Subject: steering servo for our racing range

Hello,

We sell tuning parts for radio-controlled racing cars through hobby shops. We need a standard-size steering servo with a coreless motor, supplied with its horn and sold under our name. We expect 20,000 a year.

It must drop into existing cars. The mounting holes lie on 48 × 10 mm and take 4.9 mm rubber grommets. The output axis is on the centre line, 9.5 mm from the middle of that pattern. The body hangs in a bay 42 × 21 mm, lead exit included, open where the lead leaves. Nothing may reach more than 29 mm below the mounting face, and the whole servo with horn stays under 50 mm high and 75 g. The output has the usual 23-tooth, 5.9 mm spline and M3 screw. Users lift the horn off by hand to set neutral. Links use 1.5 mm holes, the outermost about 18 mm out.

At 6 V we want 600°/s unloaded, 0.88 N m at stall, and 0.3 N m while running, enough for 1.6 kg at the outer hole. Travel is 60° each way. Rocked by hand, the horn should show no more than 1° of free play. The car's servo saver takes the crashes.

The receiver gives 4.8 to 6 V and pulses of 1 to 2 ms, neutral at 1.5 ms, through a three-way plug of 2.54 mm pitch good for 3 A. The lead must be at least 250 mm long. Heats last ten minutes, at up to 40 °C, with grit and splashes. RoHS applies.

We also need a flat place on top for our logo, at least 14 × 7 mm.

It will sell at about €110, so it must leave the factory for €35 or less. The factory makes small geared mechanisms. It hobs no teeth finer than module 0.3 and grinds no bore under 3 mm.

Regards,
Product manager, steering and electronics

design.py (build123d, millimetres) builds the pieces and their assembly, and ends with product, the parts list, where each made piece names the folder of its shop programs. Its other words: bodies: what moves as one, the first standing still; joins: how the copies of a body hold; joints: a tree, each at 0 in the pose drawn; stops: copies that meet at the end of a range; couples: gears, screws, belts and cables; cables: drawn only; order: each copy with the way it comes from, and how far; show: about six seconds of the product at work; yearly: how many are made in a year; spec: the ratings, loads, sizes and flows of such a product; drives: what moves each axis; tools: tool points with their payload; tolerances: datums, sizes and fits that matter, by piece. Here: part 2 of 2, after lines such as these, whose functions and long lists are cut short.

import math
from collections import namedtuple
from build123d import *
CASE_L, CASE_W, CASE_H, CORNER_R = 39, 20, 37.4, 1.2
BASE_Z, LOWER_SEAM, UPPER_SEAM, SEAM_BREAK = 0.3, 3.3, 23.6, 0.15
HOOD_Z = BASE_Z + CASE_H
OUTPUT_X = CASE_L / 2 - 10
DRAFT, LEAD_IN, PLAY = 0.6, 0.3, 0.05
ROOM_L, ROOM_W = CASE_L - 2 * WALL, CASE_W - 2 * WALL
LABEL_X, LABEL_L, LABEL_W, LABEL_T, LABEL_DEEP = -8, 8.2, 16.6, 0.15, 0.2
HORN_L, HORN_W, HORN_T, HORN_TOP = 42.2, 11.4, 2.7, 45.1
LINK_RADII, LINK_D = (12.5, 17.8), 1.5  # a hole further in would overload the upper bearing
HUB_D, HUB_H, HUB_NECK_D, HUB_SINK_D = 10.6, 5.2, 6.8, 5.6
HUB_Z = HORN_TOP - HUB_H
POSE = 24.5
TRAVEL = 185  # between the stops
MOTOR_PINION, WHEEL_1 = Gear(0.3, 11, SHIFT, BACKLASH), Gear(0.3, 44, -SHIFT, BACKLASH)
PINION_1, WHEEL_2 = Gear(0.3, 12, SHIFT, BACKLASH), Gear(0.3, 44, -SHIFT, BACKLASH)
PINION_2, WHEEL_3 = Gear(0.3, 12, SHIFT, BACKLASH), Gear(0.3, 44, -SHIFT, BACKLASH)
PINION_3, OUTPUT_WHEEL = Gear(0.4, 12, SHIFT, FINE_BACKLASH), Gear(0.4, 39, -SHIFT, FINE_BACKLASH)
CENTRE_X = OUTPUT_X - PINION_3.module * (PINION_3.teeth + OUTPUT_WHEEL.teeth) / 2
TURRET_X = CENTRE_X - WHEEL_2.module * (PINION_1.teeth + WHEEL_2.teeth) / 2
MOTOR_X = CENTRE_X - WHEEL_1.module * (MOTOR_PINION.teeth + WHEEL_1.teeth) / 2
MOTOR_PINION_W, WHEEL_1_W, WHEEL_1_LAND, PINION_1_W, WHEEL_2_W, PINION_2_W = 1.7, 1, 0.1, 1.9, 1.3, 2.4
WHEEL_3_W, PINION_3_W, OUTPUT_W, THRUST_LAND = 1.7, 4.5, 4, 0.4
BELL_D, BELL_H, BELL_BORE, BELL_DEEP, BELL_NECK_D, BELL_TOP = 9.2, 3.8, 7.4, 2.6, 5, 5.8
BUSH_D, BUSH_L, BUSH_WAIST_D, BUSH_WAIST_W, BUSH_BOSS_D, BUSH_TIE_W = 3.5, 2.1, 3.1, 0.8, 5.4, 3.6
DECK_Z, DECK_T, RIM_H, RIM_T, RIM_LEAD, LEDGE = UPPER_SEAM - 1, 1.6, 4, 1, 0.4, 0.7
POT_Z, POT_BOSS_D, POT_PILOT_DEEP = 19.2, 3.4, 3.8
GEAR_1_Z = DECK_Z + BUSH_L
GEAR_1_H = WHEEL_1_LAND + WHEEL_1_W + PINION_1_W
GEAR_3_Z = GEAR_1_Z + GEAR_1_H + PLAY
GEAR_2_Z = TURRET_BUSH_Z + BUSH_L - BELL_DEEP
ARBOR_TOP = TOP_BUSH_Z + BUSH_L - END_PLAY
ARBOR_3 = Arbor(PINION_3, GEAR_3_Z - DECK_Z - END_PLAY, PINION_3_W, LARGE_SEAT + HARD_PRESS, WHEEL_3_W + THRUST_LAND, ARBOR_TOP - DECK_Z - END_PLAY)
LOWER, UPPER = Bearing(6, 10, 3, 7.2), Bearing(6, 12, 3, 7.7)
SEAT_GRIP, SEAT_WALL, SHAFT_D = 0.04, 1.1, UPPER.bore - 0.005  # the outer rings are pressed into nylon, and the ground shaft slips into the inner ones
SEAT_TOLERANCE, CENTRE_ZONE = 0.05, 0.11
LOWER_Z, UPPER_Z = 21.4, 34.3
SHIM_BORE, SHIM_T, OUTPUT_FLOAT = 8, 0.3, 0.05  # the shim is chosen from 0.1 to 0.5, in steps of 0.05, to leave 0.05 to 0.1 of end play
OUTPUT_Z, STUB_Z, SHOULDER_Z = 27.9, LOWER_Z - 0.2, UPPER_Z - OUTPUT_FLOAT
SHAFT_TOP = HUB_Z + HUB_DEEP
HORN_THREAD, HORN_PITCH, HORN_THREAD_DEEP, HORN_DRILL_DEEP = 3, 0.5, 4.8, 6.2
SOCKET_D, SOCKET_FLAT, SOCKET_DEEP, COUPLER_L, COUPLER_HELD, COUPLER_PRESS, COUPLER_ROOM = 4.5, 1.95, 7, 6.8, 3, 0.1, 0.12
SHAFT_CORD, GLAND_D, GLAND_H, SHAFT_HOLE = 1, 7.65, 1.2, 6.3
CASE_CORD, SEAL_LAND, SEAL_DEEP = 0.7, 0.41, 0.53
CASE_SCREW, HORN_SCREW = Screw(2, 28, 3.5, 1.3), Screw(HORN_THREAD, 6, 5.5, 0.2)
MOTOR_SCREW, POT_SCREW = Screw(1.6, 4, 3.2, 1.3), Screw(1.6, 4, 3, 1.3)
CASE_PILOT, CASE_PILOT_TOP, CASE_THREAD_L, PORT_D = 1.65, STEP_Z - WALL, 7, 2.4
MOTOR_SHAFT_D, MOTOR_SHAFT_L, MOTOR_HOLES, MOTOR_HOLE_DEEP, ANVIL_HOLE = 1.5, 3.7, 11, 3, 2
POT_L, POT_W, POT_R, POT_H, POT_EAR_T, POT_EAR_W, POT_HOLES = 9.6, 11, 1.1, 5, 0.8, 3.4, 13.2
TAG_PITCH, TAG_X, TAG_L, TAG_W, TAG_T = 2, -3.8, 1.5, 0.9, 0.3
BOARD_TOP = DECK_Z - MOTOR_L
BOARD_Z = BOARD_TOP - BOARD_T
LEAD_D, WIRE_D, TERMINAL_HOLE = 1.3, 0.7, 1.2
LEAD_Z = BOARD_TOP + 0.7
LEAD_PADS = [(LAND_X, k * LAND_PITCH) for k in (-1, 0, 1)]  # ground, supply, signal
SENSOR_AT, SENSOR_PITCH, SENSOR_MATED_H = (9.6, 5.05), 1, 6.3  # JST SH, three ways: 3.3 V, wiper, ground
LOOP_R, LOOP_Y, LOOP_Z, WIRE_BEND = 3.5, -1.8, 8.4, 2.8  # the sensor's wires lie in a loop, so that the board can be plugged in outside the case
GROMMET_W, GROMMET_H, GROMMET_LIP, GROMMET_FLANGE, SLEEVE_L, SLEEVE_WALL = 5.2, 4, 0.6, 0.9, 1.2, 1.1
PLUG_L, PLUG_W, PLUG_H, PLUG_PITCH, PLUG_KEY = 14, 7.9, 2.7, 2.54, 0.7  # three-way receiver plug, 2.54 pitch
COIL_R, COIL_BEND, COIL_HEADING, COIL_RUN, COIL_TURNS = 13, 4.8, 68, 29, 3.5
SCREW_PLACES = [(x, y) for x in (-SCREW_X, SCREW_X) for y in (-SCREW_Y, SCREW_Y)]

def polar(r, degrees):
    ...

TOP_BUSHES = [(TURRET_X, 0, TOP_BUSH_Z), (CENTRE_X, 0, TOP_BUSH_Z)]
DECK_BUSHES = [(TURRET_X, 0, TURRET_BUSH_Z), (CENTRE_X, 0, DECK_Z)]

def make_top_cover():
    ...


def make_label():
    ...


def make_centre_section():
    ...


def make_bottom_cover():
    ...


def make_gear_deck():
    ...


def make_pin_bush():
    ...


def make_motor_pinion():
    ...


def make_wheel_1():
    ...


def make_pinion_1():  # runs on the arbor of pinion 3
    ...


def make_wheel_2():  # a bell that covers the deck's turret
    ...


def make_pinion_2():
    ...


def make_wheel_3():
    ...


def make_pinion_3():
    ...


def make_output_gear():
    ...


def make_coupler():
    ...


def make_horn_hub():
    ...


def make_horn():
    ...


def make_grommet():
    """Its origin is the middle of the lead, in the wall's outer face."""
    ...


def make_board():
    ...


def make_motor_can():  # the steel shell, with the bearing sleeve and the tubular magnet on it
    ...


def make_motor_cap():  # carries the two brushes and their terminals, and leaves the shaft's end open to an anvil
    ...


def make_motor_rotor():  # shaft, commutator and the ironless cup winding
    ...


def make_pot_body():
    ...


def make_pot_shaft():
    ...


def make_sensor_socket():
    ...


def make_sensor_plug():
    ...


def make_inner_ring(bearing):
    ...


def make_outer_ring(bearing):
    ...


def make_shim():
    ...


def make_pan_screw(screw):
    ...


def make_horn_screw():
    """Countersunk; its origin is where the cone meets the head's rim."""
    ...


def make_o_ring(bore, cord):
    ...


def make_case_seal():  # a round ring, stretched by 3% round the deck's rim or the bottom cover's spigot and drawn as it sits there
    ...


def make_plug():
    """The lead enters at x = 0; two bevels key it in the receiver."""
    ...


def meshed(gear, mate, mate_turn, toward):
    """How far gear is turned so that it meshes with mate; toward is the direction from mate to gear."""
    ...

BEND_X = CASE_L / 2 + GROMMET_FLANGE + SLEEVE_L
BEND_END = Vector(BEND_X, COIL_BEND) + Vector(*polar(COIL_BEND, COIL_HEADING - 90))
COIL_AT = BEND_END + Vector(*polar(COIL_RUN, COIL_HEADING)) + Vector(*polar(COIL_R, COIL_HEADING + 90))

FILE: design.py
PLUG_AT = COIL_AT + Vector(*polar(COIL_R, COIL_HEADING + 90)) + Vector(*polar(-COIL_R, COIL_HEADING))


def lead_core(k):
    """The way of core k from its land to the plug."""
    side = (k - 1) * LEAD_D
    way = [((*LEAD_PADS[k], LEAD_Z), 0), ((ROOM_L / 2 - GROMMET_FLANGE, side, LEAD_Z), 0), ((BEND_X, side, LEAD_Z), 0)]
    way += [((BEND_END.X, BEND_END.Y + side, LEAD_Z + polar(side, COIL_HEADING)[1]), COIL_HEADING)]
    steps = round(8 * COIL_TURNS)
    for i in range(steps + 1):
        x, y, _ = COIL_AT + Vector(*polar(COIL_R - side, COIL_HEADING - 90 + 45 * i))
        way.append(((x, y, LEAD_Z + (PLUG_H / 2 - LEAD_Z) * i / steps), COIL_HEADING + 45 * i))
    x, y, _ = PLUG_AT + Vector(*polar((k - 1) * PLUG_PITCH, COIL_HEADING - 90))
    way.append(((x, y, PLUG_H / 2), COIL_HEADING + 180))
    return [["case", list(at), [*polar(1, heading), 0]] for at, heading in way]


def sensor_wire(k):
    """The way of wire k, about 35 long: down from its tag, once round the bay, and over into the sensor's plug."""
    side, tag, top = 1 - k, OUTPUT_X + TAG_X, BOARD_TOP + SENSOR_MATED_H
    x, y = SENSOR_AT[0] - side * SENSOR_PITCH, SENSOR_AT[1]
    centre, r, rise = SENSOR_AT[0] + LOOP_R, LOOP_R + side * (WIRE_D + PLAY), (top + WIRE_BEND - LOOP_Z) / 4
    way = [((tag, side * TAG_PITCH, POT_Z - POT_H - TAG_L), (0, 0, -1))]
    for i in range(4):
        dx, dy = polar(r, 90 - 90 * i)
        way.append(((centre + dx, LOOP_Y + dy, LOOP_Z + i * rise), (*polar(1, -90 * i), 0.25 * bool(i))))
    way += [((x, y - WIRE_BEND, top + WIRE_BEND), (0, 1, 0)), ((x, y, top), (0, 0, -1))]
    return [["case", list(at), list(heading)] for at, heading in way]


if __name__ == "__main__":
    turn_3 = meshed(PINION_3, OUTPUT_WHEEL, POSE, 180)
    turn_2 = meshed(PINION_2, WHEEL_3, turn_3, 180)
    turn_1 = meshed(PINION_1, WHEEL_2, turn_2, 0)
    turn_motor = meshed(MOTOR_PINION, WHEEL_1, turn_1, 180)
    over = Rot(180, 0, 0)
    output = Location((OUTPUT_X, 0, 0), (0, 0, POSE))
    gear_3 = Location((CENTRE_X, 0, GEAR_3_Z), (0, 0, turn_3))
    gear_2 = Location((TURRET_X, 0, GEAR_2_Z), (0, 0, turn_2))
    gear_1 = Location((CENTRE_X, 0, GEAR_1_Z), (0, 0, turn_1))
    rotor = Location((MOTOR_X, 0, DECK_Z), (0, 0, turn_motor))
    bush, case_seal = make_pin_bush(), make_case_seal()
    case_screw, motor_screw, pot_screw = (make_pan_screw(screw) for screw in (CASE_SCREW, MOTOR_SCREW, POT_SCREW))
    assembly = Compound(children=[
        Location() * make_centre_section(),  # Centre section-1
        Location() * make_top_cover(),  # Top cover-1
        Location() * make_bottom_cover(),  # Bottom cover-1
        Location() * make_gear_deck(),  # Gear deck-1
        *[Location(at) * Pos(0, 0, BUSH_L) * over * bush for at in TOP_BUSHES],  # Pin bush
        *[Location(at) * bush for at in DECK_BUSHES],  # Pin bush
        Pos(LABEL_X, 0, HOOD_Z - LABEL_DEEP) * make_label(),  # Label-1
        Pos(MOTOR_X, 0, DECK_Z) * make_motor_can(),  # Motor can-1
        Pos(MOTOR_X, 0, DECK_Z) * make_motor_cap(),  # Motor brush cap-1
        rotor * make_motor_rotor(),  # Motor rotor-1
        rotor * Pos(0, 0, MOTOR_SHAFT_L) * over * make_motor_pinion(),  # Motor pinion-1
        *[Pos(MOTOR_X, side * MOTOR_HOLES / 2, DECK_Z + DECK_T) * motor_screw for side in (1, -1)],  # Motor screw
        gear_1 * Pos(0, 0, WHEEL_1_LAND) * make_wheel_1(),  # Wheel 1-1
        gear_1 * Pos(0, 0, GEAR_1_H) * over * make_pinion_1(),  # Pinion 1-1
        gear_2 * make_wheel_2(),  # Wheel 2-1
        gear_2 * Pos(0, 0, ARBOR_TOP - GEAR_2_Z) * over * make_pinion_2(),  # Pinion 2-1
        gear_3 * Pos(0, 0, PINION_3_W + WHEEL_3_W) * over * make_wheel_3(),  # Wheel 3-1
        gear_3 * Pos(0, 0, -ARBOR_3.journal) * make_pinion_3(),  # Pinion 3-1
        output * Pos(0, 0, OUTPUT_Z) * make_output_gear(),  # Output gear-1
        output * Pos(0, 0, STUB_Z + SOCKET_DEEP - COUPLER_L) * make_coupler(),  # Coupler-1
        Pos(OUTPUT_X, 0, LOWER_Z - SHIM_T) * make_shim(),  # Shim-1
        Pos(OUTPUT_X, 0, LOWER_Z) * make_inner_ring(LOWER),  # Lower bearing inner ring-1
        Pos(OUTPUT_X, 0, LOWER_Z) * make_outer_ring(LOWER),  # Lower bearing outer ring-1
        Pos(OUTPUT_X, 0, UPPER_Z) * make_inner_ring(UPPER),  # Upper bearing inner ring-1
        Pos(OUTPUT_X, 0, UPPER_Z) * make_outer_ring(UPPER),  # Upper bearing outer ring-1
        Pos(OUTPUT_X, 0, UPPER_Z + UPPER.width + GLAND_H - SHAFT_CORD / 2) * make_o_ring(UPPER.bore, SHAFT_CORD),  # Shaft seal-1
        Pos(OUTPUT_X, 0, POT_Z) * make_pot_body(),  # Potentiometer-1
        output * Pos(0, 0, POT_Z) * make_pot_shaft(),  # Potentiometer shaft-1
        *[Pos(OUTPUT_X + side * POT_HOLES / 2, 0, POT_Z - POT_EAR_T) * over * pot_screw for side in (1, -1)],  # Potentiometer screw
        Pos(0, 0, BOARD_Z) * make_board(),  # Board-1
        Pos(*SENSOR_AT, BOARD_TOP) * make_sensor_socket(),  # Sensor socket-1
        Pos(*SENSOR_AT, BOARD_TOP) * make_sensor_plug(),  # Sensor plug-1
        Pos(CASE_L / 2, 0, LEAD_Z) * make_grommet(),  # Grommet-1
        Location(PLUG_AT, (0, 0, COIL_HEADING + 180)) * make_plug(),  # Plug-1
        *[Pos(0, 0, z) * case_seal for z in (UPPER_SEAM + SEAL_DEEP / 2, LOWER_SEAM - SEAL_DEEP / 2)],  # Case seal
        *[Pos(x, y, CASE_SCREW.head_h) * over * case_screw for x, y in SCREW_PLACES],  # Case screw
        output * Pos(0, 0, HUB_Z) * make_horn_hub(),  # Horn hub-1
        output * Location((0, 0, HUB_Z), (0, 0, -90)) * make_horn(),  # Horn-1
        output * Pos(0, 0, HORN_TOP - (HUB_SINK_D - HORN_SCREW.head_d) / 2) * make_horn_screw(),  # Horn screw-1
    ])

UP, DOWN = [0, 0, 1], [0, 0, -1]
NYLON, STEEL, BRASS, BRONZE, RUBBER = "PA6-GF30", "alloy steel 42CrMo4", "brass C360", "phosphor bronze", "rubber NBR"
CASE_STEEL, ACETAL = "case-hardening steel 16MnCr5", "acetal (POM)"
MOTOR = "coreless DC motor 17 x 18, shaft 1.5 with its rear end open, 5 V winding, 17300 rpm, 11.2 mN m stall, 1.21 ohm"
POT = "servo potentiometer 5k linear, 220 deg, D shaft 3, two ears"
LOWER_NAME, UPPER_NAME = "ball bearing MR106ZZ 6 x 10 x 3", "ball bearing MR126 6 x 12 x 3"
LEFT_STOP, RIGHT_STOP = TRAVEL / 2 - POSE, -TRAVEL / 2 - POSE


def four(name):
    return [f"{name}-{k}" for k in (1, 2, 3, 4)]


def thread(d, pitch, start, end, male=True, x=0, y=0):
    return {"male": male, "d": d, "pitch": pitch, "from": [x, y, start], "to": [x, y, end]}


def gear_centres(bearing, seat_z, bushes):
    """What a moulding must hold for the gears to mesh: its bearing seat and its two bushes."""
    seat = {"at": [OUTPUT_X, 0, seat_z + bearing.width / 2], "d": bearing.outside - SEAT_GRIP, "size": [-SEAT_TOLERANCE, SEAT_TOLERANCE], "position": CENTRE_ZONE}
    return {"features": [seat, *[{"at": [x, y, z + BUSH_L / 2], "d": BUSH_WAIST_D, "position": CENTRE_ZONE} for x, y, z in bushes]]}


product = {
    "name": "Coreless steering servo, standard size",
    "yearly": 20000,
    "pieces": {
        "Centre section": {"folder": "centre_section", "material": "aluminium 6063-T6", "finish": "#1c1c1e anodised"},
        "Top cover": {"folder": "top_cover", "material": NYLON, "finish": "#2a2a2f plastic"},
        "Bottom cover": {"folder": "bottom_cover", "material": NYLON, "finish": "#2a2a2f plastic"},
        "Gear deck": {"folder": "gear_deck", "material": NYLON, "finish": "#2a2a2f plastic"},
        "Pin bush": {"folder": "pin_bush", "material": BRONZE, "finish": "bronze"},
        "Label": {"folder": "label", "material": "PET", "finish": "black plastic"},
        "Motor pinion": {"folder": "motor_pinion", "material": BRASS, "finish": "brass"},
        "Wheel 1": {"folder": "wheel_1", "material": BRASS, "finish": "brass"},
        "Pinion 1": {"folder": "pinion_1", "material": BRONZE, "finish": "bronze"},
        "Wheel 2": {"folder": "wheel_2", "material": BRASS, "finish": "brass"},
        "Pinion 2": {"folder": "pinion_2", "material": STEEL, "finish": "blackened steel"},
        "Wheel 3": {"folder": "wheel_3", "material": STEEL, "finish": "blackened steel"},
        "Pinion 3": {"folder": "pinion_3", "material": STEEL, "finish": "blackened steel"},
        "Output gear": {"folder": "output_gear", "material": CASE_STEEL, "finish": "blackened steel",
                        "threads": [thread(HORN_THREAD, HORN_PITCH, SHAFT_TOP - OUTPUT_Z, SHAFT_TOP - OUTPUT_Z - HORN_THREAD_DEEP, False)]},
        "Coupler": {"folder": "coupler", "material": ACETAL, "finish": "white plastic"},
        "Horn hub": {"folder": "horn_hub", "material": BRASS, "finish": "brass"},
        "Horn": {"folder": "horn", "material": NYLON, "finish": "#222225 plastic"},
        "Grommet": {"folder": "grommet", "material": RUBBER, "finish": "black rubber"},
        "Board": {"folder": "board", "material": "FR4", "finish": "green plastic"},
        "Motor can": {"bought": MOTOR, "material": "steel, nickel plated", "finish": "nickel", "grams": 16.6,
                      "threads": [thread(MOTOR_SCREW.d, 0.35, 0, -MOTOR_HOLE_DEEP, False, y=side * MOTOR_HOLES / 2) for side in (1, -1)]},
        "Motor brush cap": {"bought": MOTOR, "material": "PBT", "finish": "black plastic", "grams": 0.6},
        "Motor rotor": {"bought": MOTOR, "material": "copper winding on a steel shaft", "finish": "copper", "grams": 3.1},
        "Potentiometer": {"bought": POT, "material": "PBT", "finish": "black plastic", "grams": 1.1},
        "Potentiometer shaft": {"bought": POT, "material": "stainless steel", "finish": "steel", "grams": 0.5},
        "Lower bearing inner ring": {"bought": LOWER_NAME, "material": "bearing steel 100Cr6", "finish": "steel", "grams": 0.25},
        "Lower bearing outer ring": {"bought": LOWER_NAME, "material": "bearing steel 100Cr6", "finish": "steel", "grams": 0.45},
        "Upper bearing inner ring": {"bought": UPPER_NAME, "material": "bearing steel 100Cr6", "finish": "steel", "grams": 0.4},
        "Upper bearing outer ring": {"bought": UPPER_NAME, "material": "bearing steel 100Cr6", "finish": "steel", "grams": 0.9},
        "Shim": {"bought": "shim ring 8 x 10 x 0.3, steel", "material": "steel", "finish": "steel", "grams": 0.06},
        "Motor screw": {"bought": "ISO7045 M1.6x4"},  # fitted with thread lock
        "Potentiometer screw": {"bought": "TAPPING 1.6x4"},
        "Case screw": {"bought": "thread-forming screw for plastics 2 x 28, small pan head, cross recess, black", "material": "steel", "finish": "blackened steel", "grams": 0.65,
                       "threads": [thread(CASE_SCREW.d, -0.63, CASE_THREAD_L - CASE_SCREW.length, -CASE_SCREW.length)]},
        "Horn screw": {"bought": "countersunk screw M3 x 6, cross recess, ISO 7046, black, with locking patch", "material": "steel", "finish": "blackened steel", "grams": 0.4,
                       "threads": [thread(HORN_THREAD, HORN_PITCH, (HORN_THREAD - HORN_SCREW.head_d) / 2, HORN_SCREW.head_h - HORN_SCREW.length)]},
        "Shaft seal": {"bought": "ORING 6x1", "material": RUBBER, "finish": "black rubber"},
        "Case seal": {"bought": "O-ring 29 x 0.7, NBR 70", "material": RUBBER, "finish": "black rubber", "grams": 0.05},
        "Sensor socket": {"bought": "keyed board socket JST SH BM03B-SRSS-TB, 3 way, 1 mm pitch", "material": "PA6", "finish": "white plastic", "grams": 0.06},
        "Sensor plug": {"bought": "keyed plug JST SH SHR-03V-S, 3 way, 1 mm pitch", "material": "PBT", "finish": "white plastic", "grams": 0.04},
        "Plug": {"bought": "keyed servo plug, 3 way, 2.54 pitch, 6 V 3 A", "material": "PBT", "finish": "#1f3f8f plastic", "grams": 0.5},
    },
    "bodies": {
        "case": ["Centre section-1"],
        "output": ["Output gear-1", "Coupler-1", "Lower bearing inner ring-1", "Upper bearing inner ring-1", "Potentiometer shaft-1", "Horn hub-1", "Horn-1", "Horn screw-1"],
        "gear 3": ["Wheel 3-1", "Pinion 3-1"],
        "gear 2": ["Wheel 2-1", "Pinion 2-1"],
        "gear 1": ["Wheel 1-1", "Pinion 1-1"],
        "rotor": ["Motor rotor-1", "Motor pinion-1"],
    },
    "joins": [
        ["Pin bush-1", "Top cover-1", "overmould"], ["Pin bush-2", "Top cover-1", "overmould"],
        ["Pin bush-3", "Gear deck-1", "overmould"], ["Pin bush-4", "Gear deck-1", "overmould"],
        ["Horn hub-1", "Horn-1", "overmould"],
        ["Motor pinion-1", "Motor rotor-1", "press"],
        *[[f"Pinion {k}-1", f"Wheel {k}-1", "press"] for k in (1, 2, 3)],
        ["Coupler-1", "Output gear-1", "press"], ["Potentiometer shaft-1", "Coupler-1", "press"],
        ["Lower bearing outer ring-1", "Gear deck-1", "press"], ["Upper bearing outer ring-1", "Top cover-1", "press"],
        ["Gear deck-1", "Top cover-1", "press"],
        # All solder, paste and wire, is SAC305 (Sn96.5 Ag3 Cu0.5) with no-clean flux; bought parts and cables are ordered to RoHS
        ["Board-1", "Motor brush cap-1", "solder"], ["Sensor socket-1", "Board-1", "solder"], ["Sensor plug-1", "Sensor socket-1", "press"],
        ["Label-1", "Top cover-1", "glue"],
    ],
    "tolerances": {"Top cover": gear_centres(UPPER, UPPER_Z, TOP_BUSHES), "Gear deck": gear_centres(LOWER, LOWER_Z, DECK_BUSHES)},
    "joints": [
        # From stop to stop; the controller commands 60 deg either side of neutral
        {"name": "output", "type": "hinge", "on": "case", "moves": "output", "at": [OUTPUT_X, 0, UPPER_Z], "axis": UP, "range": [RIGHT_STOP, LEFT_STOP]},
        {"name": "gear 3", "type": "hinge", "on": "case", "moves": "gear 3", "at": [CENTRE_X, 0, GEAR_3_Z + PINION_3_W / 2], "axis": UP},
        {"name": "gear 2", "type": "hinge", "on": "case", "moves": "gear 2", "at": [TURRET_X, 0, GEAR_2_Z + BELL_TOP], "axis": UP},
        {"name": "gear 1", "type": "hinge", "on": "case", "moves": "gear 1", "at": [CENTRE_X, 0, GEAR_1_Z + WHEEL_1_W], "axis": UP},
        {"name": "rotor", "type": "hinge", "on": "case", "moves": "rotor", "at": [MOTOR_X, 0, DECK_Z], "axis": UP},
    ],
    "stops": [{"joint": "output", "at": at, "between": ["Output gear-1", "Top cover-1"]} for at in (RIGHT_STOP, LEFT_STOP)],
    "couples": [
        {"follows": "gear 3", "drive": "output", "ratio": -OUTPUT_WHEEL.teeth / PINION_3.teeth, "between": ["Pinion 3-1", "Output gear-1"]},
        {"follows": "gear 2", "drive": "gear 3", "ratio": -WHEEL_3.teeth / PINION_2.teeth, "between": ["Pinion 2-1", "Wheel 3-1"]},
        {"follows": "gear 1", "drive": "gear 2", "ratio": -WHEEL_2.teeth / PINION_1.teeth, "between": ["Pinion 1-1", "Wheel 2-1"]},
        {"follows": "rotor", "drive": "gear 1", "ratio": -WHEEL_1.teeth / MOTOR_PINION.teeth, "between": ["Motor pinion-1", "Wheel 1-1"]},
    ],
    # 2.73 mN m/A x 2.85 A x 175 x 65% is 0.88 N m; 20,800 rpm at 6 V is 710 deg/s without load
    "drives": [{"joint": "output", "by": ["Motor can-1", "Motor rotor-1"], "rated": 0.3, "peak": 0.88, "speed": 600, "brake": False}],
    "tools": [{"on": "Horn-1", "at": [OUTPUT_X + polar(LINK_RADII[-1], POSE - 90)[0], polar(LINK_RADII[-1], POSE - 90)[1], HORN_TOP], "payload_kg": 1.6}],
    # Rail +6V: 4.8 to 6 V from the receiver's bus, which limits nothing, by the 3 A plug and the red and black 22 AWG cores to J1; 2 A at stall.
    # Rail +3V3: regulator U2 on the board, 10 mA, for the controller U1 and the potentiometer.
    # Motor: bridge Q1 to Q4; its terminals are soldered into the board at M1. All of its current from the supply returns through the shunt R10, and R8 and C7 smooth that
    # for U1's converter. U1 sets the width of the 20 kHz pulses so that the motor's mean current stays within 2.85 A, since the ironless winding barely smooths them;
    # it widens them gradually at a start or a reversal. After 2 s over 1 A, U1 lowers that limit to 1 A (0.3 N m, up to 2.1 W in the winding) until the load eases;
    # it lowers the limit further as the thermistor RT1 at the motor's terminal heats, and never stops the bridge for heat, so that the car still steers.
    # Potentiometer: three wires and a keyed plug to J2, its wiper on U1's converter. Command pulses: the blue core to J1.3 and U1.
    # U1's firmware sets these limits, and is not part of this design. There is no brake, fan or stop button; pulling the plug cuts the drive.
    "cables": [
        *[{"d": LEAD_D, "finish": f"{colour} plastic", "through": lead_core(k)} for k, colour in enumerate(("black", "red", "blue"))],
        *[{"d": WIRE_D, "finish": f"{colour} plastic", "through": sensor_wire(k)} for k, colour in enumerate(("red", "white", "black"))],
    ],
    "order": [
        # The shaft's rear end stands on an anvil, and the ram stops on its front end, with the pinion flush
        {"group": "motor", "steps": [{"put": ["Motor can-1", "Motor brush cap-1", "Motor rotor-1"]}, {"put": ["Motor pinion-1"], "from": UP, "travel": 5}]},
        {"group": "gear 1", "steps": [{"put": ["Wheel 1-1"]}, {"put": ["Pinion 1-1"], "from": UP, "travel": 5}]},
        {"group": "gear 2", "steps": [{"put": ["Wheel 2-1"]}, {"put": ["Pinion 2-1"], "from": UP, "travel": 8}]},
        {"group": "gear 3", "steps": [{"put": ["Wheel 3-1"]}, {"put": ["Pinion 3-1"], "from": DOWN, "travel": 7}]},
        {"group": "output gear", "steps": [{"put": ["Output gear-1"]}, {"put": ["Coupler-1"], "from": DOWN, "travel": 6}]},
        # Each mesh, bush and thrust face, pinion 1's bore and the seals get synthetic gear grease (PAO with PTFE, NLGI 1), 0.3 g in all
        {"group": "deck", "steps": [
            {"put": ["Pin bush-3", "Pin bush-4"]},
            {"put": ["Gear deck-1"], "from": UP, "travel": 12},
            {"put": ["Shim-1"], "from": UP, "travel": 10},
            {"put": ["Lower bearing outer ring-1", "Lower bearing inner ring-1"], "from": UP, "travel": 10},
            {"put": ["@motor"], "from": DOWN, "travel": 10},
            {"put": ["Motor screw-1", "Motor screw-2"], "from": UP, "travel": 16},
            {"put": ["@gear 1"], "path": [[2.2, 0, 0], [0, 0, 10]]},
            {"put": ["@gear 2"], "from": UP, "travel": 8},
            {"put": ["@output gear"], "from": UP, "travel": 16},
            {"put": ["@gear 3"], "from": UP, "travel": 22},
            # The output is held at neutral and the potentiometer comes centred; its body is turned until the flat finds the coupler's funnel
            {"put": ["Potentiometer-1", "Potentiometer shaft-1"], "from": DOWN, "travel": 24},
            {"put": ["Potentiometer screw-1", "Potentiometer screw-2"], "from": DOWN, "travel": 22}]},
        {"group": "top cover", "steps": [
            {"put": ["Pin bush-1", "Pin bush-2"]},
            {"put": ["Top cover-1"], "from": UP, "travel": 16},
            {"put": ["Shaft seal-1"], "from": DOWN, "travel": 18},
            {"put": ["Upper bearing outer ring-1", "Upper bearing inner ring-1"], "from": DOWN, "travel": 16}]},
        {"group": "bottom cover", "steps": [{"put": ["Bottom cover-1"]}, {"put": ["Case seal-2"], "from": UP, "travel": 4}]},
        # The grommet is threaded on the lead and the lead soldered on; the sensor's plug, on its wires, is pushed in while the board lies below the case
        {"group": "board", "steps": [
            {"put": ["Board-1"]},
            {"put": ["Sensor socket-1"], "from": UP, "travel": 6},
            {"put": ["Grommet-1"], "from": [1, 0, 0], "travel": 6},
            {"put": ["Sensor plug-1"], "from": UP, "travel": 6}]},
        {"group": "horn", "steps": [{"put": ["Horn hub-1"]}, {"put": ["Horn-1"], "from": UP, "travel": 6}]},
        {"put": ["Centre section-1"]},
        {"put": ["@deck"], "from": UP, "travel": 24},  # with heat-sink paste between the motor and its cradle
        {"put": ["Case seal-1"], "from": UP, "travel": 22},
        {"put": ["@top cover"], "from": UP, "travel": 22},
        {"put": ["@board"], "from": DOWN, "travel": 14},
        {"put": ["@bottom cover"], "from": DOWN, "travel": 6},
        {"put": four("Case screw"), "from": DOWN, "travel": 32},
        {"put": ["Label-1"], "from": UP, "travel": 8},
        {"put": ["@horn"], "from": UP, "travel": 6},
        {"put": ["Horn screw-1"], "from": UP, "travel": 10},
        {"put": ["Plug-1"], "from": [0, 1, 0], "travel": 20},  # it comes crimped on the lead, and goes with the board
    ],
    "show": [{"move": {"output": at - POSE}, "seconds": seconds} for at, seconds in ((0, 0.7), (60, 0.9), (-60, 1.4), (30, 0.9), (-15, 0.6), (0, 0.5), (POSE, 0.8))],
    "spec": {
        "grams": 64,
        "volts": 6,
        "loads": [{"joint": "output", "newton_metres": 0.88}],
    },
}
